**Visit note: six-axis industrial robot arm for a hire fleet**

The customer hires out robot cells by the month to foundries, packers and machine shops. Each arm loads machines or stacks goods, then goes by truck to the next site. Hirers treat them roughly, and the customer's own fitters repair them where they stand. He wants a floor-standing arm, and the trade would take 300 a year.

**Work**
- 50 kg including the gripper, with its centre up to 150 mm in front of the tool face.
- Reach 2,100 mm from the vertical turning axis to the wrist centre.
- Machines stand all round it: the blind sector behind may be 15° at most.
- At least 130°/s on the three main axes and 200°/s on the wrist axes.
- It returns to a taught point within 0.1 mm.

**Fit**
- His grippers have faces to ISO 9409-1-100-6-M8.
- The foot, with its cable sockets, stays within 750 × 650 mm and is held by M16 floor anchors.
- No more than 650 kg, for his forklifts.
- Supply: 400 V three-phase, 6 kW averaged over a cycle. The control cabinet stands apart.
- Dusty halls, 5 to 45 °C. Forklifts tear off whatever hangs loose near the floor.

**Hire life**
- It is lifted and trucked in one piece, and the big arm must not rest on its brakes alone on the road.
- A runaway at full speed must end inside the arm, with damage that a fitter can mend on site.
- After a repair, every axis is set to zero without measuring equipment.
- A new cable set goes in with its plugs already fitted.

**Our side:** we have the usual shop of a machine builder, with cutting, welding, machining, gear making, painting and assembly. Outside we can call on foundries, forges, moulders, extruders, hardeners, and makers of drives, bearings and cables.

---

**1. What 50 kg at full stretch asks**

I put the tool face 340 mm from the wrist centre, so the load hangs 490 mm from J5: 50 × 9.81 × 0.49 = 240 N m, and about 270 with the hand. At full stretch it is 2.4 m from J2 and brings 1,180 N m. With the links, J2 holds about 2,800 N m (estimate). The other cases are a runaway into a stop and the truck ride.

**2. Link lengths**

J2 stands 190 mm ahead of J1, the upper arm is 880 long, and the wrist centre is √(1,020² + 165²) = 1,033 from J3. That makes 2,103 mm in line. J2 stops 2° short of level, which leaves 2,102.

**3. A bare shoulder, open on one side**

- A parallel linkage would bring the J3 motor down to the turret. That saves 12 kg × 9.81 × 0.88 m = 104 N m of 2,800, and adds a rod with two joints that wear.
- A spring balancer is not needed: J2's reducer is rated for 3,136 N m.
- A fork round the arm needs a second bearing in line with the reducer's own pair, and the two would fight. The arm therefore bolts straight to the reducer's output.

**4. Cables through J1, its motor beside it**

A motor on the J1 axis would push the harness outside, at forklift height. So J1 has a hollow reducer, and its motor stands 180 mm off the axis behind a 33:111 spur pair. J4 is built likewise, with 31:69 at 100 mm.

**5. Six drives**

Rated torque is the lesser of the reducer's rating and motor torque × ratio × 0.8. The "at rest" figures are estimates for the brief's load.

| Axis | Motor, N m | Ratio | At rest, N m | Rated, N m | °/s | Motor rpm / limit |
|---|---|---|---|---|---|---|
| J1 | 35 | 117.3 | 0 | 1,960 | 148 | 2,890 / 3,000 |
| J2 | 35 | 121 | 2,800 | 3,136 | 148 | 2,985 / 3,000 |
| J3 | 15 | 125.2 | 1,160 | 1,500 | 148 | 3,090 / 3,500 |
| J4 | 4.8 | 81.4 | 270 | 310 | 222 | 3,010 / 5,000 |
| J5 | 3.2 | 126 | 270 | 320 | 222 | 4,660 / 5,000 |
| J6 | 3.2 | 80 | 0 | 153 | 222 | 2,960 / 5,000 |

J1 to J5 use cycloidal reducers and J6 a strain wave gear. Their main bearings carry the links. J1's takes 8,820 N m of tilt against about 3,300 at rest.

**6. Wrist motors in the wrist**

Moving the J5 motor back to the elbow saves 3.1 kg × 9.81 × 1.02 m = 31 N m on J3, under 3 %. It would cost shafts and bevel gears whose play counts against the 0.1 mm. The J5 motor therefore lies on its axis in an open-sided drum, where air reaches it, and the J6 motor sits behind the tool flange.

**7. A stop that steps aside**

The turret's lug is 40 wide. A fixed block 52 wide, met even at the lug's tip (radius 260), costs asin(46/260) = 10° each way, a blind sector of 20°. I use a swinging pawl instead. The lug pushes it 45° to either side against a pad on the base, and J1 stops at about ±176°, beyond a working range of ±175°.

J1's peak torque of 4,900 N m acts on the pawl at a lever of 181 mm, so with 27 kN. The 32 mm pin then sees about 1,070 N m / 3.2 cm³ = 330 MPa.

**8. Buffers for the falling axes**

J2 and J3 meet a crushable buffer 3° beyond each end of their range.
- J2: rated 2.7 kJ, for an estimated 2.55 kJ.
- J3: rated 0.8 kJ, for 0.75 kJ.

J4, J5 and J6 have no hard stops; the controller keeps their ranges.

**9. Iron to the elbow, aluminium beyond**

Base, J1 ring, turret and upper arm are ductile iron, for stiffness. From the elbow on, mass costs torque and supply power, so the castings are A356.
- The forearm tube, 124 outside and 108 inside, has 79 cm³. J3's whole peak of 4,000 N m gives it 50 MPa, and a fully loaded J3 buffer, 42 kN at 155 mm, 82 MPa: half the yield of sand-cast A356-T6, about 165.
- J2's peak of 7,840 N m pulls four floor anchors, 436 mm on average from the other four, with 4.5 kN each. A runaway into J2's rear buffer, 105 kN at 266 mm, makes that 16 kN; anchors and floor must be worked out for it.

**10. Cables that twist over a long run**

The bundle is 36 mm across. It is clamped in the base, runs in a loop round the inside, rises through a sleeve of 53 bore and is clamped again high on the turret. About 1.08 m is free, so ±175° gives 162°/m; the cables are rated 360°/m. J4's sleeve has a 28 mm bore, so a wrist plug of 18 passes beside the other three cables.

**11. Made to travel**

A steel block on the turret and a lug on the arm take a transport lock. Three M16 threads in the turret take lifting eyes. Reamed holes at every axis take gauges that set zero.

**Making, at 300 a year**

- Large links: sand castings with 1.5° draft and 3 mm to machine. Wooden patterns suit this number; dies do not. Weldments would need many seams round the reducer seats.
- The upper arm is cast with four clamping feet, so both hubs are cut in one clamping. The feet are then milled off.
- A356 castings are aged to T6 before machining.
- Spur gears: 16MnCr5, hobbed, case-hardened, bores ground.
- Pawl pin, cable sleeves, end washers, J4 ring, motor plates, tool flange and centring ring: turned. Pawl and lock block: milled. Connector plate and battery cover: laser-cut.
- Bought: motors with brakes and absolute encoders, reducers, bearings, seals, buffers, clamps, connectors, harness.

**Assembly and service**

1. Press the sleeve into the base; fit spring, pawl and pin.
2. Screw the J1 reducer with its ring under the turret, lower both onto the base, and screw up from below.
3. Fit the J1 motor, then the J2 reducer and motor from opposite sides.
4. Fit the buffers, then the upper arm.
5. Build the elbow with both its drives on a bench, and screw it on.
6. Add forearm tube, wrist, hand and the J6 group, with the centring ring screwed into its flange.
7. Pull in the harness, close the clamps (those in the base from below), fit the connector plate and battery.

Grease rooms J1 to J5 have fill, vent and outlet plugs; J6 is greased for life.

**Check against the brief**

| Target | Verdict |
|---|---|
| 50 kg, 150 mm out | Met at rest on every axis; acceleration to be tested |
| Reach 2,100 mm | Met, 2,102 |
| Blind sector 15° | Met, 10° |
| 130 and 200°/s | Met by gearing, 148 and 222. Lifting the full load at full stretch and that speed takes J2, J3 and J5 above their motors' rated power, so this must be worked out from the motors' torque curves, then tested |
| 0.1 mm | Missed when the load reverses: the J1 spur pair's 0.2 mm backlash grows to 0.27 with the scatter of its centres, and 0.27 / 139 / 34.86 × 2,100 = 0.12 mm at the wrist. The J1 motor plate must become adjustable, so that the pair can be set closer; the rest is to be tested |
| Tool face | Met for screws, pin and centring. Missed on the outside, 115 where the standard has 125: the flange must be widened. The flange's own screws need a recess of 84, 21 more than the standard's 63, so a ring let into it brings it to 63 H7, with a flat floor 8 deep. The ring covers those screws: it is held by four M3 screws, and two of them, set in its two threads, lift it by 2 mm; it is then drawn out by their heads |
| Foot 750 × 650 | Met, 643 × 532 with sockets; eight 18 mm holes take the M16 anchors |
| 650 kg | Met by estimate: about 560, which is 6 % over my own aim of 528 |
| 6 kW average | To be tested; lifting at full stretch and speed takes 2,800 × 2.58 = 7.2 kW for a moment |
| Dust, 5 to 45 °C | To be tested |
| Nothing loose near the floor | Met for the arm's own harness, which runs inside the base; the cabinet's cables are to lie under a bought drive-over cover, not in the model yet, that reaches to the foot and is packed with the cabinet. Missed where they rise from it to the sockets, 119 above the floor: there plugs and cable ends stand free behind the base. A steel guard on floor anchors must cover them, and its shape be worked out |
| Trucked in one piece | Missed until there is a lock bar: its seats are provided, but its shape and the load of a jolt on the road must be worked out. Missed for lifting too: all three threads lie on the upper arm's side, 101 to 157 mm from the middle plane, and the centre of mass lies near that plane (estimate), so it would tip. The turret needs a lifting point on the other side, and the sling balance must be worked out, then tested |
| Runaway | Missed on J4, J5 and J6, which have no hard stops, and on J2 forward, whose buffer takes 0.75 × 2.7 = 2.0 kJ of 2.55; otherwise to be tested on J1 to J3. J4 and J6 need a stop like J1's pawl, and J5 two buffers, each worked out for full speed; J6 then loses about half of its ±360°. None of the changes asked for in this table and below it is in the model that follows yet; all hold up its release |
| Zero without measuring equipment | Gauge holes provided at every axis. Our shop makes a set of gauges that is packed with each arm: stepped pins for J2 and J3, brackets with two pins for the others. The two holes of J1 lie at right angles, as do those of J6, so there one pin slides in its bracket. The gauges are still to be drawn, and how closely they set zero is to be tested |
| Harness with plugs on | To be tested. The wrist plugs pass J4. Missed for repair where it stands: the base's clamp and guide are fitted from below, so the arm comes off its anchors. The base's wall needs a covered opening beside them, and its stiffness worked out |

Weak spots, of which I accept only the first:
- A full-speed blow on J1 bends the pawl's pin by an estimated 30 to 40°; pin and pawl are then renewed.
- J2's forward striker covers only three quarters of its buffer, so the worst runaway crushes it past its stroke and the lugs bear the rest. The striker must be deepened to cover it all; the lock block and the web in its path must then be lower, and the room over the turret worked out, as must the blow itself, for which the whole buffer has only 6 % to spare. J3's buffers have hardly more in hand, so their blow must be worked out as well.
- The J1 reducer's output screws are also reached only from below. Nobody may work under a slung arm, so a stand must hold both foot and turret, safe against tipping: these screws are all that joins them.

design.py (build123d, millimetres) builds the pieces and their assembly, and ends with product, the parts list, where each made piece names the folder of its shop programs. Its other words: bodies: what moves as one, the first standing still; joins: how the copies of a body hold; joints: a tree, each at 0 in the pose drawn; stops: copies that meet at the end of a range; couples: gears, screws, belts and cables; followers: pushed along until they touch; springs: their two ends; cables: drawn only; order: each copy with the way it comes from, and how far; show: about six seconds of the product at work; stands: false if it is held, hung or bolted down; mounted: what a wall, door or bench holds; window: a spring in windows of both bodies; pushed: stays until it is moved on; yearly: how many are made in a year; spec: the ratings, loads, sizes and flows of such a product; drives: what moves each axis; tools: tool points with their payload; tolerances: datums, sizes and fits that matter, by piece. Part 1 of 5:

FILE: design.py
"""Six-axis handling robot: 50 kg payload, 2,100 mm reach, a cycloidal reducer on J1 to J5 and a strain wave gear on J6."""

from bisect import bisect
from collections import namedtuple
from functools import cache
from itertools import accumulate, chain
from math import acos, asin, copysign, cos, degrees, pi, radians, sin, sqrt, tan

from build123d import *


# ---------------------------------------------------------------- axes and pose
J2_FORWARD, J2_HEIGHT = 190, 548
ARM_LENGTH = 880
J4_OFFSET = 165
J5_DISTANCE = 1020
FLANGE_DISTANCE = 340
ARM_LEAN, FOREARM_DROOP, FOREARM_ROLL = 23, 1.3, -3

SHOULDER = Plane((-J2_FORWARD, 0, J2_HEIGHT), (1, 0, 0), (0, -1, 0))  # z along J2, toward the upper arm
ARM = SHOULDER.location * Rot(0, 0, 90 - ARM_LEAN)  # x along the upper arm
ELBOW = ARM * Pos(ARM_LENGTH, 0, 0) * Rot(0, 0, ARM_LEAN + FOREARM_DROOP - 90)  # x to the rear, y up, z along J3
ROLL = Plane((0, J4_OFFSET, 0), (0, 0, 1), (-1, 0, 0))  # J4 in the elbow, z forward
FOREARM = ELBOW * ROLL.location
ROLLED = FOREARM * Rot(0, 0, FOREARM_ROLL)
WRIST = ROLLED * Plane((0, 0, J5_DISTANCE), (0, 0, 1), (0, 1, 0)).location  # x forward, z up, the window toward y
PITCH = Plane((0, 0, 0), (1, 0, 0), (0, -1, 0))  # J5 in the wrist, z toward the cheek
TWIST = Plane((0, 0, 0), (0, 1, 0), (1, 0, 0))  # J6 in the hand, z forward
TOOL = WRIST * TWIST.location

# ---------------------------------------------------------------- shop standards
DRAFT, STOCK = 1.5, 3  # on castings
LEAD = 0.8  # lead-in chamfer
EDGE = 0.4  # off the cut edges that a hand meets
PLAY = 0.05  # off a pilot's diameter
BEARING_PLAY = 0.02  # off the outside of a bearing that slides into its seat
LIP = 0.08  # of a lip seal's outside less its bore: what the lip is smaller than its shaft
Metric = namedtuple("Metric", "pitch core clear head sink key")
METRIC = {  # ISO 4762 cap screws and their holes
    3: Metric(0.5, 2.5, 3.4, 5.5, 6.5, 2.5),
    4: Metric(0.7, 3.3, 4.5, 7, 8, 3),
    5: Metric(0.8, 4.2, 5.5, 8.5, 9.5, 4),
    6: Metric(1, 5, 6.6, 10, 11, 5),
    8: Metric(1.25, 6.8, 9, 13, 14.5, 6),
    10: Metric(1.5, 8.5, 11, 16, 17.5, 8),
    12: Metric(1.75, 10.2, 13.5, 18, 19.5, 10),
    16: Metric(2, 14, 17.5, 24, 26, 14),
    20: Metric(2.5, 17.5, 22, 30, 33, 17),
}
DRILL_POINT, JIG_POINT = 140, 118  # degrees, of carbide and of HSS drills
REAM_SPARE = 0.6  # drilled beyond a reamer's end
PLUG_PITCH, PLUG_TAPER, PLUG_IN, PLUG_PROUD = 1, 16, 6, 2  # taper plugs to DIN 906, as they stand when tight
PLUG_TAP = 9  # a grease way is tapped no deeper, so that its plug can't run through
ZERO_PIN = 8  # diameter and depth of the holes for the gauges that set the axes to zero
ZERO_GUIDE = 16  # the hole in a lug through which the gauge of J2 or J3 is pushed

Holes = namedtuple("Holes", "kind face spots size depth sink point edge", defaults=(0, DRILL_POINT, 0))  # kind: tap, tap through, tap mouth, clear, plain, blind, ream, ream through; edge: off the mouth
Facing = namedtuple("Facing", "face d height")  # all that stands on the face within d is cut away
Seat = namedtuple("Seat", "face steps")  # steps: (diameter, depth) from the mouth inward
Rim = namedtuple("Rim", "face d side span", defaults=((0, 360),))  # the broken edge of a boss (1) or a bore (-1), between two angles


def polar(r, angle, centre=(0, 0)):
    return (centre[0] + r * cos(radians(angle)), centre[1] + r * sin(radians(angle)))


def circle_of(count, d, start=0):
    return [polar(d / 2, start + 360 * k / count) for k in range(count)]


def clusters(d, angles):
    """The same holes on each of a carrier's three posts."""
    return [polar(d / 2, post + angle) for post in (60, 180, 300) for angle in angles]


def behind(face, depth=0):
    """The face seen from the other side, depth behind it; x stays, so y turns round."""
    return Plane(face.offset(-depth).origin, face.x_dir, -face.z_dir)


def flipped(spots):
    return [(x, -y) for x, y in spots]


def level(z, x=0, y=0):
    return Plane.XY.offset(z).shift_origin((x, y, z))


def radial(r, angle, z, on=Plane.XY):
    """The face that looks away from a plane's z axis."""
    return Plane(on.location * Plane((*polar(r, angle), z), (0, 0, 1), polar(1, angle)).location)


# ---------------------------------------------------------------- servo motors, each with brake and absolute encoder
Motor = namedtuple("Motor", "frame corner notch flange pilot circle screw body cap cap_length shaft collar shaft_length key rotor stack race socket sockets finned")  # sockets: across, and back from the flange
J1_MOTOR = Motor(180, 230, 60, 18, 114.3, 200, 12, 430, 0, 0, 42, 5, 113, 12, 96, 240, 20, 28, ((17, 330), (-17, 330)), False)
J2_MOTOR = Motor(180, 230, 60, 18, 114.3, 200, 12, 195, 104, 45, 35, 5, 65, 10, 110, 100, 15, 28, ((17, 165), (-17, 165)), True)
J3_MOTOR = Motor(130, 166, 43, 12, 110, 145, 8, 168, 84, 40, 22, 5, 55, 6, 76, 96, 11, 24, ((15, 124), (-15, 124)), False)
J4_MOTOR = Motor(80, 106, 26, 10, 70, 90, 6, 162, 0, 0, 19, 4, 40, 6, 44, 86, 8, 16, ((15, 70), (-15, 70)), False)
WRIST_MOTOR = Motor(80, 106, 26, 10, 70, 90, 6, 134, 0, 0, 19, 4, 40, 6, 44, 58, 8, 16, ((0, 70), (14, 123)), False)  # of J5 and J6
MOTOR_PILOT = 3  # height
SOCKET_HEIGHT, PLUG_LENGTH = 8, 14
SOCKET_FLANGE, SOCKET_FLANGE_T = 22, 2  # square, under a small motor's sockets
COVER_NOTCH, COVER_NOTCH_T = 9, 10  # round the screws of a small motor's encoder cover

# ---------------------------------------------------------------- reducers: z from the flange's seat toward the output
# pin and out_pin are the dowels of case and output; the old grease leaves through port
Reducer = namedtuple("Reducer", "flange flange_t pilot pilot_t body body_end out out_end rim race journal bore screw spots taps dowel pin out_pin port")
DOWEL, SMALL_DOWEL, DOWEL_LENGTH = 8, 6, 20
J1_PORT_R, J1_PORT_ANGLE = 100, 60
J1_REDUCER = Reducer(340, 18, 280, 12, 302, 73, 240, 81, 26, 18, 216, 86, 10, [polar(160, a) for a in range(0, 360, 20) if a not in (280, 300)],
                     [(12, circle_of(12, 190, 15), 24)], DOWEL, None, (100, 0), polar(J1_PORT_R, -J1_PORT_ANGLE))
J2_REDUCER = Reducer(325, 25, 284, 38, 280, 74, 245, 82, 26, 22, 220, 52, 12, circle_of(16, 304),
                     [(10, clusters(220, (-32.5, -19.5, -6.5, 6.5, 19.5, 32.5)), 22), (16, clusters(170, (-10, 10)), 28)], DOWEL, polar(152, 168.75), polar(100, 120), (100, 0))
J3_REDUCER = Reducer(248, 22, 182, 32, 182, 62, 160, 70, 26, 15, 146, 38, 10, circle_of(12, 224),
                     [(12, clusters(135, (-18, 0, 18)) + clusters(93, (0,)), 24)], DOWEL, polar(112, 75), polar(63, 120), (63, 0))
J4_REDUCER = Reducer(182, 40, 150, 44, 140, 43, 120, 52, 18, 16, 106, 50, 6, circle_of(12, 165),
                     [(8, circle_of(12, 88, 15), 16)], SMALL_DOWEL, polar(82.5, 15), (34, 0), (-34, 0))
J5_REDUCER = Reducer(160, 14, 134, 26, 134, 29, 110, 34, 18, 11, 100, 34, 6, circle_of(16, 147, 11.25),
                     [(10, circle_of(12, 86, 15), 18)], SMALL_DOWEL, (73.5, 0), (26, 0), (-24, 0))
J6_REDUCER = Reducer(143, 21, 118, 9, 119, 42, 96, 36, 4, 13, 80, 110, 5, circle_of(16, 131, 11.25),
                     [(8, circle_of(8, 63, 22.5), 15)], SMALL_DOWEL, (65.5, 0), (31.5, 0), None)
J6_RECESS, J6_RECESS_T, J6_SPLINE, J6_REAR_RING, J6_REAR_SPOTS = 78, 7, 82, (85, 2), circle_of(4, 98, 18)
PORT, PORT_RING = 6, (10, 1.5)
DOWEL_PLAY = 0.3  # in the second piece, which its pilot centres and its dowel only clocks
DOWEL_SLOT = 12  # long, for a dowel that must clock without play

# ---------------------------------------------------------------- spur stages of J1 and J4
Stage = namedtuple("Stage", "module pinion wheel width pinion_width pinion_length hub washer washer_t end_screw bore recess web circle screw")
J1_STAGE = Stage(2.5, 33, 111, 25, 30, 109, 62, 54, 5, 10, 85, 130, 13, 106, 8)
J4_STAGE = Stage(2, 31, 69, 18, 20, 37, 34, 28, 3, 6, 50, 110, 10, 68, 6)
BACKLASH = 0.2
J1_CENTRES, J4_CENTRES = (s.module * (s.pinion + s.wheel) / 2 for s in (J1_STAGE, J4_STAGE))
Hollow = namedtuple("Hollow", "sleeve sleeve_bore press land land_length journal bearing bearing_t wave waves seal seal_t flange flange_t")  # the seal runs on the land; wave: the bore of the wave spring
J1_HOLLOW = Hollow(65, 53, 0.09, 62, 44, 80, 100, 10, 90, 4, 85, 10, 124, 14)
J4_HOLLOW = Hollow(36, 28, 0.06, 35, 20, 45, 58, 7, 51, 3, 47, 7, 84, 12)  # a wrist motor's plug passes beside the other three cables
WAVE_GAP, WAVE_FREE, WAVE_T = 2, 4, 0.6  # a wave spring presses each centre gear against its bearing in the reducer, and takes up the stack, 0.8 either way
SEAL_LEAD, SEAL_LEAD_LENGTH = 3.5, 5  # off a land's diameter, to DIN 3760

# ---------------------------------------------------------------- base
FOOT_LENGTH, FOOT_WIDTH, FOOT_SHIFT, FOOT_CORNER = 596, 532, 27, 85
FOOT_T, PAD_TOP, PAD = 24, 30, 95
FOOT_RELIEF, RELIEF_WIDTH, RELIEF_RIM, GATE_FLAT = 3, 220, 10, 1
ANCHOR, ANCHOR_SPOTS = 18, [(FOOT_SHIFT + i * x, j * y) for x, y in ((274, 193), (227, 243)) for i in (-1, 1) for j in (-1, 1)]  # M16 anchors
CONE_FOOT, CONE_TOP, CONE_BLEND, BASE_TOP, BASE_WALL = 426, 372, 20, 155, 16
DECK_UNDER, DRAIN, DRAIN_SPOTS = 132, 8, circle_of(4, 276, 45)
DECK_CAST = DECK_UNDER + 1  # the deck's underside round the screws' seat
NECK_WIDTH, NECK_TOP = 210, 148
BOX_FRONT, BOX_REAR, BOX_WIDTH, BOX_TOP, BOX_WALL = 222, 338, 318, 170, 13
BOX_WINDOW, BOX_SILL, BOX_LINTEL = 250, 48, 146
BOX_PAD, BOX_PAD_AT = (50, 24, 19), (284, 85)  # one on each side of the pawl
PIVOT_AT, PIVOT_BOSS, PIVOT_TOP = (298, 0), 54, 174
PIVOT_BLOCK, PIVOT_BLOCK_UNDER, PIVOT_WEB_UNDER = (52, 60), 110, 132  # hangs in the box and holds the pin
PAWL_HEAD, PAWL_TAIL, PAWL_WIDTH, PAWL_T, PAWL_LIFT = -91, 26, 52, 40, 16  # its ends from the pivot; it stands PAWL_LIFT over the boss
PAWL_STEP, PAWL_DROP, PAWL_CORNER, PAWL_SWING, PAWL_TAP_AT = -54, 12, 3, 45, (-46, 24)  # its head drops down to meet the pads
PAWL_NOSE_T = 28  # the top that the lug strikes, round at its end
PIN_HEAD, PIN_HEAD_T, PIN_END_PLAY = 36, 3, 0.5
PIN_D, PIN_DEPTH, PIN_GROOVE, PIN_GROOVE_AT, PIN_SCREW = 32, 56, (30, 8), -46, (6, 10)
PAWL_BUSH = (38, 50)  # outside, and long; ISO 2795
PEG, PEG_LENGTH, PEG_IN, PAWL_PEG_AT, BASE_PEG_AT = SMALL_DOWEL, 30, 12, (-36, 0), (-43, 0)  # between the legs of the pawl's spring
SPRING_WIRE, SPRING_D, SPRING_COILS, SPRING_PITCH, SPRING_BEND, SPRING_REACH, SPRING_WOUND = 3, 45, 3, 3.2, 6, 47, 20  # wound so many degrees when fitted
OUTLET_R, OUTLET_HEIGHT = 195, 144  # of the J1 grease
MARK_BOSS, MARK_HEIGHT = 22, 134
COLLAR, COLLAR_TOP = 328, 161
J1_OUTPUT = 156
J1_SEAT = J1_OUTPUT + J1_REDUCER.out_end
J1_SLEEVE_TOP = 358
BOX_FACE = Plane((BOX_REAR, 0, (BOX_SILL + BOX_LINTEL) / 2), (0, 1, 0), (1, 0, 0))
PLATE_SIZE, PLATE_T = (294, 130), 4
PLATE_SPOTS = [(x, y) for x in (-136, -45, 45, 136) for y in (-57, 57)]
Inlet = namedtuple("Inlet", "length cutout screws at")
POWER_INLET, SIGNAL_INLET = INLETS = Inlet(140, 112, 130, (-54, 22)), Inlet(93, 68, 83, (76, 22))  # housings 24B and 10B
INLET_WIDTH, INLET_HEIGHT, INLET_CUTOUT, INLET_SCREWS = 43, 30, 35, 32
HATCH_AT, HATCH, COVER, COVER_T = (0, -27), (124, 39), (150, 46), 2
COVER_SPOTS = [(x, y) for x in (-69, 69) for y in (-14, 14)]
BOARD_SIZE, BOARD_T, STANDOFF = (120, 36), 1.6, 8
BOARD_SPOTS, BOARD_PLUG = [(x, y) for x in (-55, 55) for y in (-13, 13)], (44, 0)
CELL_AT, CELL_PEGS, CELL_PEG = (4, 0), [(-2.75, -6), (-49.25, 6)], 2.6  # holder of an AA cell
Clamp = namedtuple("Clamp", "bore height face")  # round the harness, on a stud M8
CLAMP_STUD = 9
HARNESS_D, HARNESS_TURN = 36, 166  # the whole bundle, and how it is turned about itself where it leaves the box
BASE_CLAMP = Clamp(HARNESS_D, 70, Plane((-90, 0, DECK_UNDER), (0, -1, 0), (0, 0, -1)))
BASE_GUIDE = Clamp(HARNESS_D + 8, 85, Plane((10, -140, DECK_CAST), (1, 0, 0), (0, 0, -1)))  # keeps the J1 loop off the floor, and lets it turn and slide
Grommet = namedtuple("Grommet", "d bore wall lip")
BASE_EARTH = Plane((BOX_FRONT + BOX_WALL, -108, 100), (0, 1, 0), (1, 0, 0))
LUG_T, LUG_REACH, LUG_HEIGHT = 2, 8, 10
Buffer = namedtuple("Buffer", "d length screw stud stroke joules kilonewtons")
J2_BUFFER, J3_BUFFER = Buffer(50, 60, 12, 14, 34, 2700, 105), Buffer(32, 45, 8, 12, 25, 800, 42)
OVERRUN = 3  # an axis meets its buffer so many degrees beyond its range
Stop = namedtuple("Stop", "buffer turn spot normal z")  # the moving link's angle, the spot that strikes and the buffer's way in that link's axes, and the buffer's level

# ---------------------------------------------------------------- J1 ring and turret
RING_D, RING_UNDER, RING_TOP = 404, 234, 250
LEDGE = (-80, 112, 200)  # from, to, out
RING_LUG, RING_LUG_REACH, RING_LUG_UNDER, RING_LUG_BLEND = 40, 260, 204, 14
RIM_PLAY = 0.6  # round the reducer's flange, which backs the rim when the lug is struck
RIM_BORE, RIM_SPREAD = J1_REDUCER.flange - 2 * STOCK, 22  # the rim is as deep as the lug for so many degrees to each side of it, and no more than the jaws take
RING_SPIGOT, RING_SPIGOT_T, RING_PLAY = 302, 4, 0.1  # centres the ring, and with it the reducer, in the turret
DOG_SPOTS = [polar(195, 157.5 + 11.25 * k) for k in range(4)]  # for a dog that limits J1
DISC_D, DISC_TOP = 376, 344
J1_MOTOR_ANGLE = 66
J1_MOTOR_AT = polar(J1_CENTRES, J1_MOTOR_ANGLE)
J1_BOSS, J1_BOSS_TOP, J1_PLATE_T, J1_PLATE_SPIGOT, PINION_WAY = 170, 336, 46, 98, 90
J1_PLATE_FOOT, J1_PLATE_FOOT_T, J1_PLATE_SPIGOT_T, J1_PLATE_CORNER = 166, 10, 8, 20
J1_PLATE_RING = (102, 2.5)  # O-ring round the spigot
J1_PLATE_SPOTS = circle_of(8, 144, 22.5)
J1_BOSS_END = (2, 160)  # the angles between which the boss stands out of the disc
J1_ROOM, J1_ROOM_TOP, J1_ROOM_ROOF, J1_WHEEL_AT = 296, 305, 312, 270
RING_PIN_R, RING_PIN_ANGLE = 179, 310
RING_HOLD, RING_PIN = polar(RING_PIN_R, RING_PIN_ANGLE + 180), polar(RING_PIN_R, RING_PIN_ANGLE)  # a hole by which the ring is held for milling, and its dowel
LIFT_SPOTS = [polar(157, a) for a in (-133, -88, -40)]
DRUM_D, DRUM_FACE, DRUM_BACK, DRUM_POCKET = 354, 38, 90, 290
J2_SEAT, J2_ROOM_FLOOR, J2_MOTOR_FACE = 18, -28, -55
J2_SCREW_BOSS = (30, 4)  # keeps the motor's screws out of the grease
WEB_NEAR, WEB_FAR, WEB_WALL = 70, 50, 18
STOP_WALL, STOP_WALL_FROM = 36, 440  # under the lugs of the buffers
WEB_BACK = [(175, 330), (175, 445, 70), (-72, 676)]
PILLAR_FRONT, PEDESTAL_FRONT = -103, -178
TUNNEL = (-56, 58, 404)  # from, to, top
WEB_POCKET = [(76, 360, 10), (156, 360, 10), (156, 436, 30), (88, 499, 6), (120, 534), (52, 600), (20, 564, 8), (6, 480, 60), (-34, 424, 20), (-34, 390), (50, 390), (50, 424, 10), (76, 424, 10)]
DRUM_POCKETS, DRUM_POCKETS_FLOOR = [[(-160, 354, 6), (-76, 354, 6), (-76, 412, 6), (-120, 384), (-160, 373, 6)], [(-66, 422, 4), (20, 422), (30, 570), (-15, 594, 5), (-15, 520), (-34, 466)]], 16
J2_CLAMP_AT = (-42, 122)
J2_CLAMP = Clamp(19, 58, Plane((*J2_CLAMP_AT, DISC_TOP - J2_CLAMP_AT[1] * tan(radians(DRAFT))), (0, *polar(1, -DRAFT)), (0, *polar(1, 90 - DRAFT))))
WEB_PAD, WEB_PAD_AT, WEB_PAD_H = (56, 26), (104, 385), 8
DRUM_LUG, DRUM_LUG_T, DRUM_LUG_HOLE, DRUM_LUG_BLEND = [(-60, 165), (28, 165), (2, 258, 6), (-42, 258, 6)], (6, 26), (-15, 219), 8
STOP_SIZE, STOP_CORNER, STOP_AT, STOP_TURN = (44, 66, 46), 3, polar(203, 249), 238  # radial, across, high
STOP_SCREW, STOP_PIN, STOP_TAPS = (8, 12), (-12, 22), [(-8, -11), (-8, 11)]
STOP_ROOT, STOP_ROOT_AT = (62, 42), (-8, 14)
DRUM_BOSS, DRUM_BOSS_ANGLE = 34, 62
DRUM_HORN, DRUM_HORN_R, DRUM_HORN_ANGLE = (70, 40), 190, 48
HORN_CLAMP = Clamp(25, 30, Plane(radial(DRUM_HORN_R + DRUM_HORN[0] / 2, DRUM_HORN_ANGLE, 0, SHOULDER).location * Rot(0, 0, -90)))
J2_BACK, J2_AHEAD = 80, 88  # from upright
J2_STOPS = [Stop(J2_BUFFER, 90 + J2_AHEAD + OVERRUN, (-176, -27), 259, 96), Stop(J2_BUFFER, 90 - J2_BACK - OVERRUN, (267, 20), 268, 100)]
J2_LUG, J2_LUG_BACKS = 60, [[(124, 134, 3), (160, 134, 10), (205, 126, 3)], [(282, -85, 10), (230, -69, 3)]]  # the width of each buffer's seat, and the corners behind it
J2_LUG_ROOT, J2_LUG_DEPTH = [polar(170, 8), polar(232, 8), (224, 88, 60), (210, 130, 6), (164, 138, 20), (100, 138)], 40  # ties the first to drum and web
ROOT_LOW, ROOT_HIGH = (Vector(*corner[:2]) for corner in J2_LUG_ROOT[2:4])  # the root's back, which carries the turret's cable clamp
ROOT_BACK = Plane((ROOT_LOW + ROOT_HIGH) / 2, ROOT_HIGH - ROOT_LOW, (0, 0, 1)).location * Rot(90 - DRAFT, 0, 0)
TURRET_CLAMP_AT = (-7, 14)
TURRET_CLAMP = Clamp(HARNESS_D, 40, Plane(SHOULDER.location * ROOT_BACK * Pos(*TURRET_CLAMP_AT)))
J2_LUG_T, J2_LUG_THREAD = 40, 20  # the first seat looks at the turret's disc, so its hole is drilled, tapped and gauged from the lug's back

# ---------------------------------------------------------------- upper arm: x along it, z out from the robot's middle plane
J2_OUTPUT = J2_SEAT + J2_REDUCER.out_end
J3_SEAT = 58
J3_OUTPUT = J3_SEAT + J3_REDUCER.out_end
RECESS = 5  # in which a reducer's output is centred
ARM_FOOT, ARM_HEAD, ARM_PARTING, ARM_WALL = 280, 212, 125, 12
ARM_WAIST = [(120, 118), (210, 104), (335, 90), (465, 83), (580, 86), (710, 99), (810, 107)]  # x, half width
ARM_INNER = [(140, ARM_PARTING), (277, 156), (410, 165), (560, 169), (670, 166), (780, 150)]  # x, z
ARM_ROOF = [(-160, 120, 240), (10, 100, 262), (175, 72, 278), (320, 54, 287), (470, 47, 288), (610, 47, 278), (740, 50, 256), (870, 55, 228), (1000, 60, 196)]  # x, half width of the flat, z
ARM_BEVEL, ARM_EAVE, ARM_RIM = 0.5, 30, 6  # the radii between flank and crown, and round the foot's slant
ARM_FOOT_CUT = [(-145, 140), (190, 304)]
ARM_HEAD_CUT = [(690, 282), (800, 222), (880, 190), (995, 164)]
FOOT_POCKET, FOOT_FLOOR, FOOT_PADS = 262, 145, 152
FOOT_BLOCK, FOOT_BLOCK_AT, FOOT_BLOCK_TOP, FOOT_BLOCK_SPOTS = (104, 80), -8, 178, [(-42, -30), (-42, 30)]
HEAD_POCKET, HEAD_FLOOR, HEAD_PADS = 188, 161, 170
ARM_HUBS = [(0, ARM_FOOT - 4, ARM_PARTING + 10, J2_OUTPUT - RECESS), (ARM_LENGTH, ARM_HEAD - 5, HEAD_FLOOR - 4, J3_OUTPUT - RECESS)]  # x, diameter and z of the root, z of the face
HEAD_TAIL = (732, 42, 182)  # x, half width, floor
ARM_HOLLOW = (FOOT_POCKET / 2 + ARM_WALL + 2, HEAD_TAIL[0] - ARM_WALL)  # from, to
TAIL_RIB, TAIL_RIB_AT, TAIL_RIB_TOP = 10, 766, 198
FOOT_LUG, FOOT_LUG_Z, FOOT_LUG_HOLE = [(-122, -54), (-122, 54), (-140, 37, 20), (-206, 19, 20), (-206, -19, 20), (-140, -37, 20)], (100, 140), (-188, 0)
HEAD_LUG, HEAD_LUG_Z, HEAD_LUG_HOLE = [(-36, 96), (42, 96), (14, 175, 4), (-19, 175, 4)], (ARM_PARTING, 146), (0, 150)
ARM_PAD, ARM_PADS_AT, ARM_PAD_TOP, ARM_PAD_HOLES, ARM_PAD_BLEND = (76, 38, 9), (210, 621), 299, 40, 5
ARM_GROMMET, ARM_PORT_PAD, ARM_PORTS = Grommet(64, 38, 24, 6), 82, [level(167, 330), level(172, 640)]
STRIKER_UNDER, STRIKER_FROM = 88, 156  # of the foot's lug
HEEL, HEEL_T, HEEL_RIB = [(0, 170), (0, 76, 3), (28, 76, 6), (70, 140), (70, 170)], 46, (24, 196)  # meets the rear buffer of J2
J2_ZERO = behind(level(130, DRUM_LUG_HOLE[1], -DRUM_LUG_HOLE[0]))  # a boss in line with the drum's lug when the arm stands upright
ARM_BOSS = 24
BRIDGE_T, BRIDGE_FLAT = 25, 50  # each hub has two flats where the casting's clamping feet are cut off
ARM_BRIDGES = [Pos(x, 0, z) * Rot(0, 0, side * angle) * Pos(r, 0) for x, z, r, angle in ((0, ARM_PARTING - BRIDGE_T, 136, 140), (ARM_LENGTH, ARM_PARTING, 101.5, 55)) for side in (-1, 1)]
ARM_CLAMPS = [Clamp(25, 58, Plane((420, 0, 160), (-1, 0, 0), (0, 0, -1))), Clamp(25, 58, Plane((640, -62, 162), (0, -1, 0), (0, 0, -1)))]
ARM_EARTH = Plane((372, 58, 158), (1, 0, 0), (0, 0, -1))
J2_OUTLET_TOP, TAIL_BOSS, TAIL_BOSS_AT = 172, 22, (TAIL_RIB_AT, 0)

# ---------------------------------------------------------------- elbow: x to the rear, y up, z toward the upper arm
J4_SEAT, J4_PILOT_T = 238, 28
ELBOW_ROWS = [  # x, bottom, top, near side, far side, radius of the barrel
    (-244, 67, 263, 20, 20, 98), (-222, 58, 263, 36, 40, 98), (-198, 30, 263, 56, 54, 97), (-172, -8, 263, 68, 62, 96),
    (-142, -44, 262, 72, 66, 93), (-110, -74, 259, 72, 68, 88), (-78, -97, 250, 72, 68, 78), (-46, -113, 232, 72, 68, 62),
    (-14, -122, 207, 72, 66, 44), (18, -123, 189, 72, 64, 30), (50, -116, 172, 72, 62, 20), (78, -101, 149, 72, 60, 10),
    (102, -79, 118, 70, 58, 0), (120, -52, 81, 64, 54, 0), (131, -22, 42, 50, 46, 0)]
ELBOW_BOSS, ELBOW_FACE, ELBOW_BLEND = 270, 85, 10
ELBOW_EDGE = 1.2  # off the free-formed outline of the J4 seat
J3_ROOM_FLOOR, J3_MOTOR_FACE, J3_WELL, J3_MOTOR_TURN = 24, 0, 214, 45
J3_WELL_FLOOR = 2  # the motor's wall runs into the drum nearly at full thickness, and is fed through it
J4_MOTOR_FACE, J4_ROOM_END, J4_ROOM, J4_BULGE, J4_WHEEL_AT = 70, 88, 152, 116, 110
J4_MOTOR_RISE = 10  # degrees about J4
J4_MOTOR_AT = polar(J4_CENTRES, 180 - J4_MOTOR_RISE)
ELBOW_BAY = [(-67, 124, 6), (28, 124), (62, 106), (98, 76, 4), (86, 108, 20), (48, 152, 40), (-14, 188, 60), (-67, 222, 8)]
ELBOW_POCKET = [(-182, 70, 8), (-166, 32, 40), (-122, -26, 4), (-120, 30, 60), (-98, 70, 6)]
ELBOW_FLOOR, J4_MOTOR_BAY = 34, (117, -22)
ELBOW_BLOCK, ELBOW_BLOCK_AT, ELBOW_BLOCK_FACE = (32, 38), (-154, 4), 121  # across its face
REAR_BLOCK, REAR_BLOCK_TOP, REAR_BLOCK_TURN = [(138, 0, 3), (162, 0, 3), (160, 24, 10), (145, 44, 3), (134, 42, 3)], 117, 20
REAR_ROOT = [(120, -4), (166, -4, 4), (164, 26, 10), (147, 49, 4), (110, 46)]
ELBOW_HORN, ELBOW_HORN_ANGLE, ELBOW_HORN_FROM = [(120, -26), (153, -20, 4), (153, 20, 4), (120, 26)], 242, 48
ELBOW_PAD, ELBOW_PADS_AT, ELBOW_PAD_TOP = (22, 76), (-200, -155), 267
ELBOW_CLAMP = Clamp(25, 58, Plane((119, 0, -60), (0, 1, 0), (0, 0, -1)))
J4_PLUG_R, J4_PLUG_AT, J4_PLUG_ANGLES, J4_PLUG_BOSS = 99, 184, (150, 210), (32, 8)
J4_ZERO_R, J4_ZERO_ANGLE, J4_ZERO_AT = 98, 202.5, 224
J3_UP, J3_DOWN = 81, 60  # from square
J3_LUG = 46  # wide, between the two buffers
J3_STOPS = [Stop(J3_BUFFER, J3_DOWN + OVERRUN - 90, (ELBOW_BLOCK_AT[0], ELBOW_BLOCK_AT[1] - ELBOW_BLOCK[1] / 2), 273, 104),
            Stop(J3_BUFFER, REAR_BLOCK_TURN - J3_UP - OVERRUN - 90, (150, 0), 267, 104)]

# ---------------------------------------------------------------- forearm: z forward from J3
J4_OUTPUT = J4_SEAT + J4_REDUCER.out_end
J4_RING, J4_RING_FROM, TUBE_FROM, TUBE_TO = 153, 283, 308, 845
TUBE_D, TUBE_WALL, TUBE_FLANGES, TUBE_FLANGE_T, TUBE_PILOT, SPIGOT = 124, 8, (156, 160), 22, 112, 4
RIBS, RIB_T, RIB_LENGTH, RIB_ROUND = 8, 9, 105, 3
TUBE_SPOTS, TUBE_PIN = circle_of(16, 140, 11.25), (70, 0)
J4_RING_WAYS = 298  # level of the grease outlet and the zero hole

# ---------------------------------------------------------------- wrist and hand: x forward from J5
WRIST_D, WRIST_MOUTH, WRIST_NECK, WRIST_NECK_BORE, WINDOW = 198, 186, 156, 100, 132
NECK_ROWS = [(-185, 78, 78), (-160, 78, 78), (-135, 78, 78), (-110, 77, 78), (-85, 73, 78), (-60, 64, 82), (-35, 50, 89)]  # x, half width, half height
WINDOW_AT, WINDOW_SLANT, WINDOW_CONE = 44, 32, 9
J5_SEAT, J5_ROOM_FLOOR, J5_MOTOR_FACE = 70, 42, 24
J5_OUTPUT = J5_SEAT + J5_REDUCER.out_end
HAND_FACE, HAND_BACK, HAND_RECESS = 72, 124, 164
NECK_SPREAD, CHEEK_SPREAD = 22, 40  # degrees to each side, over which neck and cheek run into the rims of their drums
CHEEK_ROWS = [(20, -119, -76, 75), (65, -118, -74, 75), (110, -117, -64, 75), (155, -114, -56, 75), (200, -106, -50, 74), (236, -95, -36, 69), (268, -73, -20, 44)]  # x, outer, inner, half height
CHEEK_CORNER, CHEEK_MIDDLE, CHEEK_FLOOR = [(104, 58, 4), (200, 58, 4), (200, 4, 4)], [(112, -46, 6), (180, 0, 6), (112, 46, 6)], -98  # pockets between two slanting ribs
CHEEK_PORT, CHEEK_PORT_AT, HOLD, HOLD_SPOTS = (36, 20), (178, -46), 6, [(124, -22), (124, 22)]
WRIST_CLAMP = Clamp(17, 44, Plane((-164, 0, -44), (1, 0, 0), (0, 0, 1)))
HAND_CLAMP = Clamp(14, 26, Plane((108, -120, 0), (1, 0, 0), (0, -1, 0)))
HAND_D, HAND_FROM, J6_SEAT, HAND_BORE, HAND_BLEND = 146, 205, 275, 112, 3
J6_MOTOR_FACE, J6_PLATE, J6_PLATE_SPIGOT_T = 248, 108, 3
J6_PLATE_FRONT, J6_OUTPUT = J6_SEAT - J6_REDUCER.pilot_t, J6_SEAT + J6_REDUCER.out_end
FLANGE_D, FLANGE_T, FLANGE_RECESS, FLANGE_RECESS_T, FLANGE_BORE = 115, 21, 84, 8, 28
CENTRING, CENTRING_T, CENTRING_CIRCLE = 63, 7.8, 73.5  # the ring in the recess; it stays under the tool face, so that the gripper bears on the flange
CENTRING_SPOTS, CENTRING_TAPS = circle_of(4, CENTRING_CIRCLE, 45), circle_of(2, CENTRING_CIRCLE, 90)
FLANGE_PIN, *FLANGE_SPOTS = circle_of(12, 100)


# ================================================================ sketches and features that many pieces share
def outline(*corners):
    """A face through corners (x, y), or (x, y, radius) where they are rounded."""
    if sum(a[0] * b[1] - b[0] * a[1] for a, b in zip(corners, corners[1:] + corners[:1])) < 0:
        corners = corners[::-1]
    with BuildSketch() as sketch:
        Polygon(*[c[:2] for c in corners], align=None)
        for x, y, radius in (c for c in corners if len(c) == 3):
            fillet(sketch.vertices().sort_by_distance((x, y, 0))[0], radius)
    return sketch.face()


def panel(length, width, radius=0, at=(0, 0), turn=0):
    """A rectangle with round corners."""
    with BuildSketch() as sketch:
        with Locations(Pos(*at) * Rot(0, 0, turn)):
            if 2 * radius >= width:
                SlotOverall(length, width)
            elif radius:
                RectangleRounded(length, width, radius)
            else:
                Rectangle(length, width)
    return sketch.face()


def prism(face, start, end, on=Plane.XY, draft=0):
    """The face drawn out from one level of a plane to another; with draft it narrows on the way."""
    with BuildPart() as part:
        if end > start:
            extrude(on.offset(start) * face, end - start, taper=draft)
        else:
            extrude(on.offset(start) * -face, start - end, taper=draft)
    return part.solid()


def parted(face, above, below, on=Plane.XY):
    """A prism with draft both ways from the plane."""
    with BuildPart() as part:
        add(prism(face, 0, above, on, DRAFT))
        add(prism(face, 0, -below, on, DRAFT))
    return part.solid()


def drafted(x0, x1, y0, y1, reach, on=Plane.XY):
    """A block that gives flat ends their draft: its sides lean in both ways from the plane."""
    return parted(outline((x0, y0), (x1, y0), (x1, y1), (x0, y1)), reach, reach, on)


def turned(*profile, on=Plane.XY):
    """A body of revolution about the plane's z through (diameter, z), or (diameter, z, radius)."""
    with BuildPart() as part:
        revolve(Plane.XZ * outline(*[(d / 2, *rest) for d, *rest in profile]), Axis.Z)
    return on * part.solid()


def tube(d, bore, start, end, on=Plane.XY):
    return turned((bore, start), (d, start), (d, end), (bore, end), on=on)


def cone(d, start, end, on=Plane.XY, edge=0, draft=DRAFT):
    """A round boss or pocket, d across at its start, with draft and a rounded edge at its end."""
    tip = (d - 2 * abs(end - start) * tan(radians(draft)), end)
    return turned((0, start), (d, start), (*tip, edge) if edge else tip, (0, end), on=on)


def softened(solid, axis, radius):
    """The solid with the edges of its furthest face along the axis rounded."""
    return solid.fillet(radius, solid.faces().sort_by(axis)[-1].edges())


def blended(body, boss, radius, where=lambda edge: True):
    """The body with a boss on it, and a fillet in their seam."""
    with BuildPart() as part:
        add(body)
        add(boss)
        fillet([edge for edge in new_edges(body, boss, combined=part.part) if where(edge)], radius)
    return part.solid()


def flats(part, *planes):
    """The faces that a part has in some planes."""
    return [face for plane in planes for face in part.faces().filter_by(plane) if plane.contains(face.center(), 0.01)]


def borders(part, *planes):
    return [edge for face in flats(part, *planes) for edge in face.outer_wire().edges()]


def mouth_of(holes):
    """The diameter of a set of holes at their face."""
    return METRIC[holes.size].sink if holes.sink else METRIC[holes.size].clear if holes.kind == "clear" else holes.size


def bits(holes):
    """The solids that a set of holes takes away."""
    kind, face, spots, size, depth, sink, angle, edge = holes
    point = lambda d: d / 2 / tan(radians(angle / 2))
    if kind == "tap":
        core, floor = METRIC[size].core, -depth - 3 * METRIC[size].pitch
        profile = [(size, STOCK), (size, -depth), (core, -depth), (core, floor), (0, floor - point(core))]
    elif kind == "tap mouth":
        core = size - PLUG_PITCH
        profile = [(size, STOCK), (size, -PLUG_TAP), (core, -PLUG_TAP), (core, -depth), (0, -depth - point(core))]
    elif kind == "ream":
        profile = [(size, STOCK), (size, -depth), (size - 0.2, -depth), (size - 0.2, -depth - REAM_SPARE), (0, -depth - REAM_SPARE - point(size - 0.2))]
    elif kind == "blind":
        profile = [(size, STOCK), (size, -depth), (0, -depth - point(size))]
    elif sink:
        profile = [(METRIC[size].sink, STOCK), (METRIC[size].sink, -sink), (METRIC[size].clear, -sink), (METRIC[size].clear, -depth), (0, -depth)]
    else:
        profile = [(mouth_of(holes), STOCK), (mouth_of(holes), -depth), (0, -depth)]
    if edge:
        profile[:1] = [(mouth_of(holes) + 2 * edge, STOCK), (mouth_of(holes) + 2 * edge, 0), (mouth_of(holes), -edge)]
    tool = turned((0, STOCK), *profile)
    return [(face.location * Pos(x, y)) * tool for x, y in spots]


def machine(*features):
    """Takes facings, seats, rims and holes out of the part that is being built."""
    holes = []
    for feature in features:
        if isinstance(feature, Facing):
            add(tube(feature.d, 0, 0, feature.height, feature.face), mode=Mode.SUBTRACT)
        elif isinstance(feature, Seat):
            profile, top = [(0, 0)], 0
            for d, depth in feature.steps:
                profile += [(d + 2 * LEAD, -top), (d, -top - LEAD), (d, -depth)]
                top = depth
            add(turned(*profile, (0, -top), on=feature.face), mode=Mode.SUBTRACT)
        elif isinstance(feature, Rim):
            face, d, side, (start, end) = feature
            corner = outline((d / 2 - 2 * side * EDGE, EDGE), (d / 2 + side * EDGE, EDGE), (d / 2 + side * EDGE, -2 * EDGE))
            revolve(face.location * Rot(0, 0, start) * (Plane.XZ * corner), Axis(face.origin, face.z_dir), end - start, mode=Mode.SUBTRACT)
        else:
            holes += bits(feature)
    if holes:
        add(holes, mode=Mode.SUBTRACT)


def section(x, y0, y1, above, below, fullness, barrel=0):
    """A casting's outline across x: y0 to y1 at the parting z = 0, leaning in both ways; a round barrel swells from it under y1."""
    middle, half, spans, edges = (y0 + y1) / 2, (y1 - y0) / 2, 18, []
    lean = tan(radians(2 * DRAFT))
    for high in (above, -below):
        fine = []
        for k in range(401):
            across, rise = cos(k * pi / 400), abs(sin(k * pi / 400)) * (0 < k < 400)
            y = middle + half * copysign(abs(across) ** (2 / fullness), across)
            swell = sqrt(max(barrel**2 - (y1 - barrel - y) ** 2, 0)) * (0 < k < 400)
            z = ((high * rise ** (2 / fullness)) ** 8 + swell**8) ** (1 / 8)
            fine.append(Vector(x, y - lean * z * across * (1 - barrel / half if barrel < half else 0), copysign(z, high)))
        run = [0, *accumulate((b - a).length for a, b in zip(fine, fine[1:]))]
        spots = [(bisect(run, s := run[-1] * k / spans) - 1, s) for k in range(1, spans)]
        points = [fine[0], *(fine[i] + (fine[i + 1] - fine[i]) * ((s - run[i]) / (run[i + 1] - run[i])) for i, s in spots), fine[-1]]
        ways = [Vector(0, -lean, way * copysign(1, high)).normalized() * (run[-1] / spans) for way in (1, -1)]
        edges.append(Edge.make_spline(points, ways, parameters=list(range(spans + 1)), scale=False))
    return Face(Wire(edges))


def motor_spots(motor):
    return circle_of(4, motor.circle, 45)


def motor_seat(face, motor, wall):
    """The pilot bore through a wall, and the four tapped holes."""
    return [Seat(face, [(motor.pilot, wall + 1)]), Holes("tap", face, motor_spots(motor), motor.screw, min(2 * motor.screw, wall - 6))]


def dowel_seat(face, spot, d):
    return Holes("ream", face, [spot], d, DOWEL_LENGTH / 2)


def dowel_hole(face, spot, d):
    return Holes("plain", face, [spot], d + DOWEL_PLAY, DOWEL_LENGTH / 2 + 1)


def zero_hole(face, spot=(0, 0), point=JIG_POINT, edge=0):
    return Holes("ream", face, [spot], ZERO_PIN, ZERO_PIN, point=point, edge=edge)


def stud_hole(face, m=8, stud=CLAMP_STUD):
    return Holes("tap", face, [(0, 0)], m, stud + 2)


def grease_way(face, m, depth, spots=((0, 0),)):
    return Holes("tap mouth", face, spots, m, depth, point=JIG_POINT)


def bearing_seat(face, hollow, depth):
    """Takes a centre gear's bearing with its wave spring, and behind them the seal on the cable sleeve."""
    return Seat(face, [(hollow.bearing, hollow.bearing_t + WAVE_GAP), (hollow.seal, seal_floor(hollow)), (hollow.sleeve + 3, depth)])


def seal_floor(hollow):
    return hollow.bearing_t + WAVE_GAP + hollow.seal_t + 1


def stop_place(stop):
    """The middle of a buffer's seat, with x into its lug."""
    return Rot(0, 0, stop.turn) * Pos(*stop.spot, stop.z) * Rot(0, 0, stop.normal) * Pos(stop.buffer.length, 0)


def buffer_seat(stop, up, on):
    """The face on which a buffer stands; it leans with the draft of a lug that rises (1) or hangs (-1) along the plane's z."""
    return Plane(on.location * stop_place(stop) * Rot(0, up * DRAFT - 90, 0))


def buffer_hole(seat, buffer):
    return stud_hole(seat, buffer.screw, buffer.stud)


def seat_ends(stop, width):
    """The two rounded corners of a buffer's seat, in plan."""
    return [(*tuple((stop_place(stop) * Pos(0, side * width / 2)).position)[:2], 3) for side in (-1, 1)]


def stop_lug(plan, z, root, tip, on):
    """A lug that has its plan at the level z of its buffers."""
    with BuildPart() as lug:
        add(prism(plan, z, tip, on, DRAFT))
        add(prism(plan, z, root, on, -DRAFT))
    return lug.solid()


# ================================================================ base
BASE_UNDER = behind(Plane.XY)
PIVOT = level(PIVOT_TOP, *PIVOT_AT)
BASE_PEG = level(BOX_TOP, PIVOT_AT[0] + BASE_PEG_AT[0])
PIN_SCREW_FACE = radial(PIVOT_BLOCK[0] / 2, 0, PIN_GROOVE_AT, PIVOT)
J1_OUTLET = radial(OUTLET_R, J1_PORT_ANGLE, OUTLET_HEIGHT)
BASE_CUTS = {
    "top": [Facing(level(COLLAR_TOP), COLLAR + 4, STOCK + 1),
            Seat(level(COLLAR_TOP), [(J1_REDUCER.out, COLLAR_TOP - J1_OUTPUT), (J1_HOLLOW.sleeve - 1, COLLAR_TOP - DECK_UNDER + 1)]),
            Holes("clear", level(J1_OUTPUT), J1_REDUCER.taps[0][1], 12, J1_OUTPUT - DECK_UNDER + 1),
            dowel_seat(level(J1_OUTPUT), J1_REDUCER.out_pin, DOWEL),
            Holes("plain", level(J1_OUTPUT), flipped([J1_REDUCER.port]), PORT, J1_OUTPUT - OUTLET_HEIGHT),
            Facing(PIVOT, PIVOT_BOSS + 4, STOCK + 1), Seat(PIVOT, [(PIN_D, PIN_DEPTH)]), Holes("ream", BASE_PEG, [(0, 0)], PEG, PEG_IN)],
    "under": [Facing(behind(level(DECK_UNDER)), 226, STOCK + 1)],
    "foot": [Holes("plain", level(PAD_TOP), ANCHOR_SPOTS, ANCHOR, PAD_TOP + STOCK + 1, edge=EDGE), Holes("plain", level(COLLAR_TOP + STOCK), DRAIN_SPOTS, DRAIN, COLLAR_TOP + STOCK - DECK_UNDER + 2)],
    "rear": [Holes("tap through", BOX_FACE, PLATE_SPOTS, 6, 15), Holes("tap", BASE_EARTH, [(0, 0)], 4, 7.5),
             Holes("tap through", PIN_SCREW_FACE, [(0, 0)], PIN_SCREW[0], (PIVOT_BLOCK[0] - PIN_D) / 2 + 1)],
    "side": [zero_hole(radial(CONE_TOP / 2 + 9, -90, MARK_HEIGHT)), stud_hole(BASE_CLAMP.face), stud_hole(BASE_GUIDE.face),
             grease_way(J1_OUTLET, 10, OUTLET_R - J1_PORT_R + PORT / 2 + 1)],
}

@cache
def base_skin():
    foot = panel(FOOT_LENGTH, FOOT_WIDTH, FOOT_CORNER, (FOOT_SHIFT, 0))
    with BuildPart() as skin:
        add(prism(foot, FOOT_RELIEF, PAD_TOP, draft=DRAFT))
        add(prism(panel(FOOT_LENGTH - 2 * RELIEF_RIM, FOOT_WIDTH - 2 * RELIEF_RIM, FOOT_CORNER - RELIEF_RIM, (FOOT_SHIFT, 0)), FOOT_RELIEF, -STOCK, draft=5))
        for size in ((FOOT_LENGTH + 40, FOOT_WIDTH - 2 * PAD), (FOOT_LENGTH - 2 * PAD, FOOT_WIDTH + 40)):  # leaves the four anchor pads
            add(prism(panel(*size, at=(FOOT_SHIFT, 0)), PAD_TOP + 1, FOOT_T, draft=15), mode=Mode.SUBTRACT)
        for size in ((FOOT_LENGTH + 40, RELIEF_WIDTH), (RELIEF_WIDTH, FOOT_WIDTH + 40)):  # so that it stands on its corners
            add(prism(panel(*size, at=(FOOT_SHIFT, 0)), -STOCK - 1, FOOT_RELIEF, draft=15), mode=Mode.SUBTRACT)
        add(turned((0, FOOT_T - 4), (CONE_FOOT + 2 * CONE_BLEND, FOOT_T - 4), (CONE_FOOT + 2 * CONE_BLEND, FOOT_T), (CONE_FOOT, FOOT_T, CONE_BLEND), (CONE_TOP, BASE_TOP, 5), (COLLAR, BASE_TOP),
                   (COLLAR - 1, COLLAR_TOP + STOCK), (J1_REDUCER.out - 2 * STOCK, COLLAR_TOP + STOCK), (J1_REDUCER.out - 2 * STOCK - 1, J1_OUTPUT + STOCK), (0, J1_OUTPUT + STOCK)))
        add(softened(prism(panel(100, NECK_WIDTH, 8, (BOX_FRONT - 38, 0)), FOOT_T - 4, NECK_TOP, draft=DRAFT), Axis.Z, 5))
        box_length = BOX_REAR + 6 - BOX_FRONT
        add(softened(prism(panel(box_length, BOX_WIDTH + 4, 9, (BOX_FRONT - 1 + box_length / 2, 0)), FOOT_RELIEF, BOX_TOP, draft=1), Axis.Z, 5))
        for spot in (BOX_PAD_AT, *flipped([BOX_PAD_AT])):  # end the pawl's swing
            add(softened(prism(panel(*BOX_PAD[:2], 5, spot), BOX_TOP - 2, BOX_TOP + BOX_PAD[2], draft=DRAFT), Axis.Z, 2))
        add(cone(PIVOT_BOSS, BOX_TOP - 2 - PIVOT_TOP, STOCK, PIVOT))
        add(prism(panel(30, MARK_BOSS, 3, polar(OUTLET_R - 15, J1_PORT_ANGLE), J1_PORT_ANGLE), OUTLET_HEIGHT - 40, BASE_TOP - 1, draft=1))  # grease outlet
        add(prism(panel(MARK_BOSS, 30, 3, (0, -CONE_TOP / 2 + 5.5)), MARK_HEIGHT - 24, MARK_HEIGHT + 11, draft=DRAFT))  # zero mark
    return skin.solid()


@cache
def base_room():
    """What the core leaves: the hollow cone, the way to the box, and the box with its window."""
    inner_foot, inner_top = CONE_FOOT - 2 * BASE_WALL, CONE_TOP - 2 * BASE_WALL + 8
    rear = Plane(BOX_FACE.origin, (0, 1, 0), (1, 0, 0))
    with BuildPart() as room:
        add(turned((0, -STOCK - 1), (inner_foot, -STOCK - 1), (inner_foot, FOOT_T), (inner_top, DECK_CAST, 10), (224, DECK_CAST), (216, DECK_UNDER - STOCK),
                   (J1_HOLLOW.sleeve - 6, DECK_UNDER - STOCK), (J1_HOLLOW.sleeve - 9, COLLAR_TOP + 25), (0, COLLAR_TOP + 25)))
        add(prism(panel(NECK_WIDTH - 2 * BASE_WALL - 4, 100, 12, (0, -19)), 140 - BOX_REAR, BOX_FRONT + BOX_WALL + 5 - BOX_REAR, rear))
        add(prism(panel(BOX_WIDTH - 2 * BOX_WALL, BOX_TOP - BOX_WALL - FOOT_T, 8, (0, (BOX_TOP - BOX_WALL + FOOT_T) / 2 - rear.origin.Z)), BOX_FRONT + BOX_WALL - BOX_REAR, -BOX_WALL - 1, rear))
        add(prism(panel(BOX_WINDOW, BOX_LINTEL - BOX_SILL, 12), -BOX_WALL - 2, 6, rear))
        add(prism(panel(*PIVOT_BLOCK, 8, PIVOT_AT), PIVOT_BLOCK_UNDER, BOX_TOP), mode=Mode.SUBTRACT)
        add(prism(panel(PIVOT_AT[0] - BOX_FRONT, PIVOT_BLOCK[1], at=((PIVOT_AT[0] + BOX_FRONT) / 2, 0)), PIVOT_WEB_UNDER, BOX_TOP), mode=Mode.SUBTRACT)  # ties it to the front wall
    return room.solid()


def make_base():
    with BuildPart() as base:
        add(base_skin())
        add(base_room(), mode=Mode.SUBTRACT)
        add(prism(panel(2 * FOOT_LENGTH, 2 * FOOT_WIDTH), -2 * STOCK, 0), mode=Mode.SUBTRACT)
        add(prism(panel(FOOT_WIDTH, 200, at=(0, 100 - BOX_FACE.origin.Z)), 0, 10, BOX_FACE), mode=Mode.SUBTRACT)
        add(prism(panel(80, 20, 10, (FOOT_SHIFT - FOOT_LENGTH / 2 + GATE_FLAT - 10, 0), 90), 0, PAD_TOP), mode=Mode.SUBTRACT)
        machine(*chain(*BASE_CUTS.values()))
        sill = min(borders(base.part, BOX_FACE), key=lambda edge: edge.center().Z)
        chamfer([*borders(base.part, level(COLLAR_TOP), PIVOT), sill], EDGE)
    return base.part


PAWL_LENGTH, PAWL_NOSE_AT = PAWL_TAIL - PAWL_HEAD, PAWL_HEAD + PAWL_WIDTH / 2
PAWL_MIDDLE = (PAWL_HEAD + PAWL_LENGTH / 2, 0)
PAWL_CUTS = {"under": [Seat(behind(Plane.XY), [(PAWL_BUSH[0], PAWL_BUSH[1] - PAWL_LIFT), (PIN_D + 1, PAWL_T + 1)]), Holes("ream", behind(Plane.XY), [PAWL_PEG_AT], PEG, PEG_IN)],
             "flanks": [Holes("tap", Plane((PAWL_TAP_AT[0], side * PAWL_WIDTH / 2, PAWL_TAP_AT[1]), (1, 0, 0), (0, side, 0)), [(0, 0)], 6, 10) for side in (-1, 1)]}


def make_stop_pawl():
    """The J1 ring's lug swings it against a pad of the base, and is stopped just beyond the range, either way round."""
    with BuildPart() as pawl:
        add(prism(panel(PAWL_LENGTH, PAWL_WIDTH, PAWL_CORNER, PAWL_MIDDLE), -PAWL_DROP, PAWL_T))
        add(prism(panel(PAWL_LENGTH, 2 * PAWL_WIDTH, at=(PAWL_STEP + PAWL_LENGTH / 2, 0)), -PAWL_DROP, 0), mode=Mode.SUBTRACT)
        with BuildSketch(level(PAWL_T)):
            add(panel(PAWL_WIDTH, 2 * PAWL_WIDTH, at=(PAWL_HEAD, 0)))
            add(panel(2 * PAWL_WIDTH, PAWL_WIDTH, PAWL_WIDTH / 2, (PAWL_HEAD + PAWL_WIDTH, 0)), mode=Mode.SUBTRACT)
        extrude(amount=-PAWL_NOSE_T, mode=Mode.SUBTRACT)
        machine(*chain(*PAWL_CUTS.values()))
    return pawl.part


PIN_SHANK, PIN_NECK = PIN_D - PLAY, PAWL_LIFT + PAWL_T + PIN_END_PLAY
PIN_OUTSIDE = [(PIN_SHANK - 2 * LEAD, -PIN_DEPTH), (PIN_SHANK, LEAD - PIN_DEPTH), (PIN_SHANK, PIN_NECK), (PIN_HEAD, PIN_NECK), (PIN_HEAD, PIN_NECK + PIN_HEAD_T)]


def make_pawl_pin():
    """Has no shoulder where it bends. The drive's peak torque gives 330 MPa; a blow at full speed and reach, 2 kJ, bends it 30 degrees, and it is renewed with the pawl."""
    groove, width = PIN_GROOVE
    with BuildPart() as pin:
        add(turned((0, -PIN_DEPTH), *PIN_OUTSIDE, (0, PIN_NECK + PIN_HEAD_T)))
        add(tube(PIN_HEAD, groove, PIN_GROOVE_AT - width / 2, PIN_GROOVE_AT + width / 2), mode=Mode.SUBTRACT)  # for the set screw
    return pin.part


SPRING_SIDE = (PEG + SPRING_WIRE) / 2  # of each leg, from the pegs' line
SPRING_SHORT = degrees(asin((SPRING_BEND - SPRING_SIDE) / (SPRING_D / 2 + SPRING_BEND)))  # each end of the coil, of whole turns
SPRING_KNEE, SPRING_SWEEP = (SPRING_D / 2 + SPRING_BEND) * cos(radians(SPRING_SHORT)), 360 * SPRING_COILS - 2 * SPRING_SHORT
SPRING_HEIGHT = SPRING_PITCH * SPRING_SWEEP / 360
SPRING_TIPS = [(-SPRING_REACH, SPRING_SIDE, 0), (-SPRING_REACH, -SPRING_SIDE, SPRING_HEIGHT)]


def make_pawl_spring():
    """Its legs cross and press on both pegs, so that the pawl winds it tighter either way, and comes back to the middle."""
    with BuildPart() as spring:
        with BuildLine() as wire:
            with Locations(Rot(0, 0, 180 + SPRING_SHORT)):
                add(Edge.make_helix(SPRING_PITCH, SPRING_HEIGHT, SPRING_D / 2))
            for (x, y, z), end in zip(SPRING_TIPS, (180 + SPRING_SHORT, 180 - SPRING_SHORT)):
                Line((x, y, z), (-SPRING_KNEE, y, z))
                TangentArc((-SPRING_KNEE, y, z), (*polar(SPRING_D / 2, end), z), tangent=(1, 0, 0))
        with BuildSketch(Plane(SPRING_TIPS[0], z_dir=(1, 0, 0))):
            Circle(SPRING_WIRE / 2)
        sweep(path=wire.wire())
    return spring.part


# ================================================================ J1 ring and turret
SPIGOT_TOP = RING_TOP + RING_SPIGOT_T
RING_CUTS = {
    "under": [Facing(behind(level(J1_SEAT)), J1_REDUCER.flange + RIM_PLAY, J1_SEAT - RING_LUG_UNDER + 1),
              Seat(behind(level(J1_SEAT)), [(J1_REDUCER.pilot, SPIGOT_TOP - J1_SEAT + 1)]),
              Holes("clear", behind(level(J1_SEAT)), J1_REDUCER.spots, 10, RING_TOP - J1_SEAT + 1),
              zero_hole(behind(level(RING_UNDER)), (0, LEDGE[2] - 12), DRILL_POINT, EDGE)],
    "top": [Holes("ream through", level(RING_TOP), [RING_PIN, RING_HOLD], DOWEL, RING_TOP - RING_UNDER + 1),
            Holes("tap", level(RING_TOP), DOG_SPOTS, 6, 8, edge=EDGE)],
}


def boss_outline(d):
    """The J1 motor's boss in plan: round at its end, and widening toward the turret's parting."""
    (x, y), flare = J1_MOTOR_AT, J1_MOTOR_AT[1] * tan(radians(DRAFT))
    with BuildSketch() as sketch:
        with BuildLine():
            end = CenterArc((x, y), d / 2, DRAFT, 180 - 2 * DRAFT)
            Polyline(end @ 1, (x - d / 2 - flare, 0), (x + d / 2 + flare, 0), end @ 0)
        make_face()
    return sketch.face()


def lug_outline():
    """The stop lug in plan, blended into a length of the rim."""
    with BuildSketch() as sketch:
        Circle(RING_D / 2 - 1)
        Circle(RIM_BORE / 2, mode=Mode.SUBTRACT)
        add(outline((0, 0), polar(RING_D, 180 - RIM_SPREAD), polar(RING_D, 180 + RIM_SPREAD)), mode=Mode.INTERSECT)
        fillet(sketch.vertices(), 3)
        add(panel(RING_LUG_REACH - RIM_BORE / 2 - 10, RING_LUG, 4, (-(RING_LUG_REACH + RIM_BORE / 2 + 10) / 2, 0)))
        fillet([sketch.vertices().sort_by_distance((-RING_D / 2, side * RING_LUG / 2, 0))[0] for side in (-1, 1)], RING_LUG_BLEND)
    return sketch.face()


def ring_plates():
    """The disc with its boss, the ledge and the lug, as cast."""
    top = RING_TOP + STOCK
    return [prism(boss_outline(J1_BOSS + 6), top, RING_UNDER, draft=DRAFT) + cone(RING_D, top, RING_UNDER),  # the boss closes the pinion's room
            prism(outline((LEDGE[0], -LEDGE[2], 4), (LEDGE[1], -LEDGE[2], 4), (LEDGE[1] + 30, -120), (LEDGE[0] - 20, -150)), top, RING_UNDER + 4, draft=DRAFT),
            prism(lug_outline(), top, RING_LUG_UNDER, draft=DRAFT)]


@cache
def ring_skin():
    top, core = RING_TOP + STOCK, J1_REDUCER.pilot - 2 * STOCK
    with BuildPart() as skin:
        for plate in ring_plates():
            add(plate)
        add(cone(RING_SPIGOT + 2 * STOCK, top, SPIGOT_TOP + STOCK, draft=5))
        add(turned((0, RING_UNDER - 1), (core + 1, RING_UNDER - 1), (core, top), (core + 1, SPIGOT_TOP + STOCK + 1), (0, SPIGOT_TOP + STOCK + 1)), mode=Mode.SUBTRACT)
    return skin.solid()
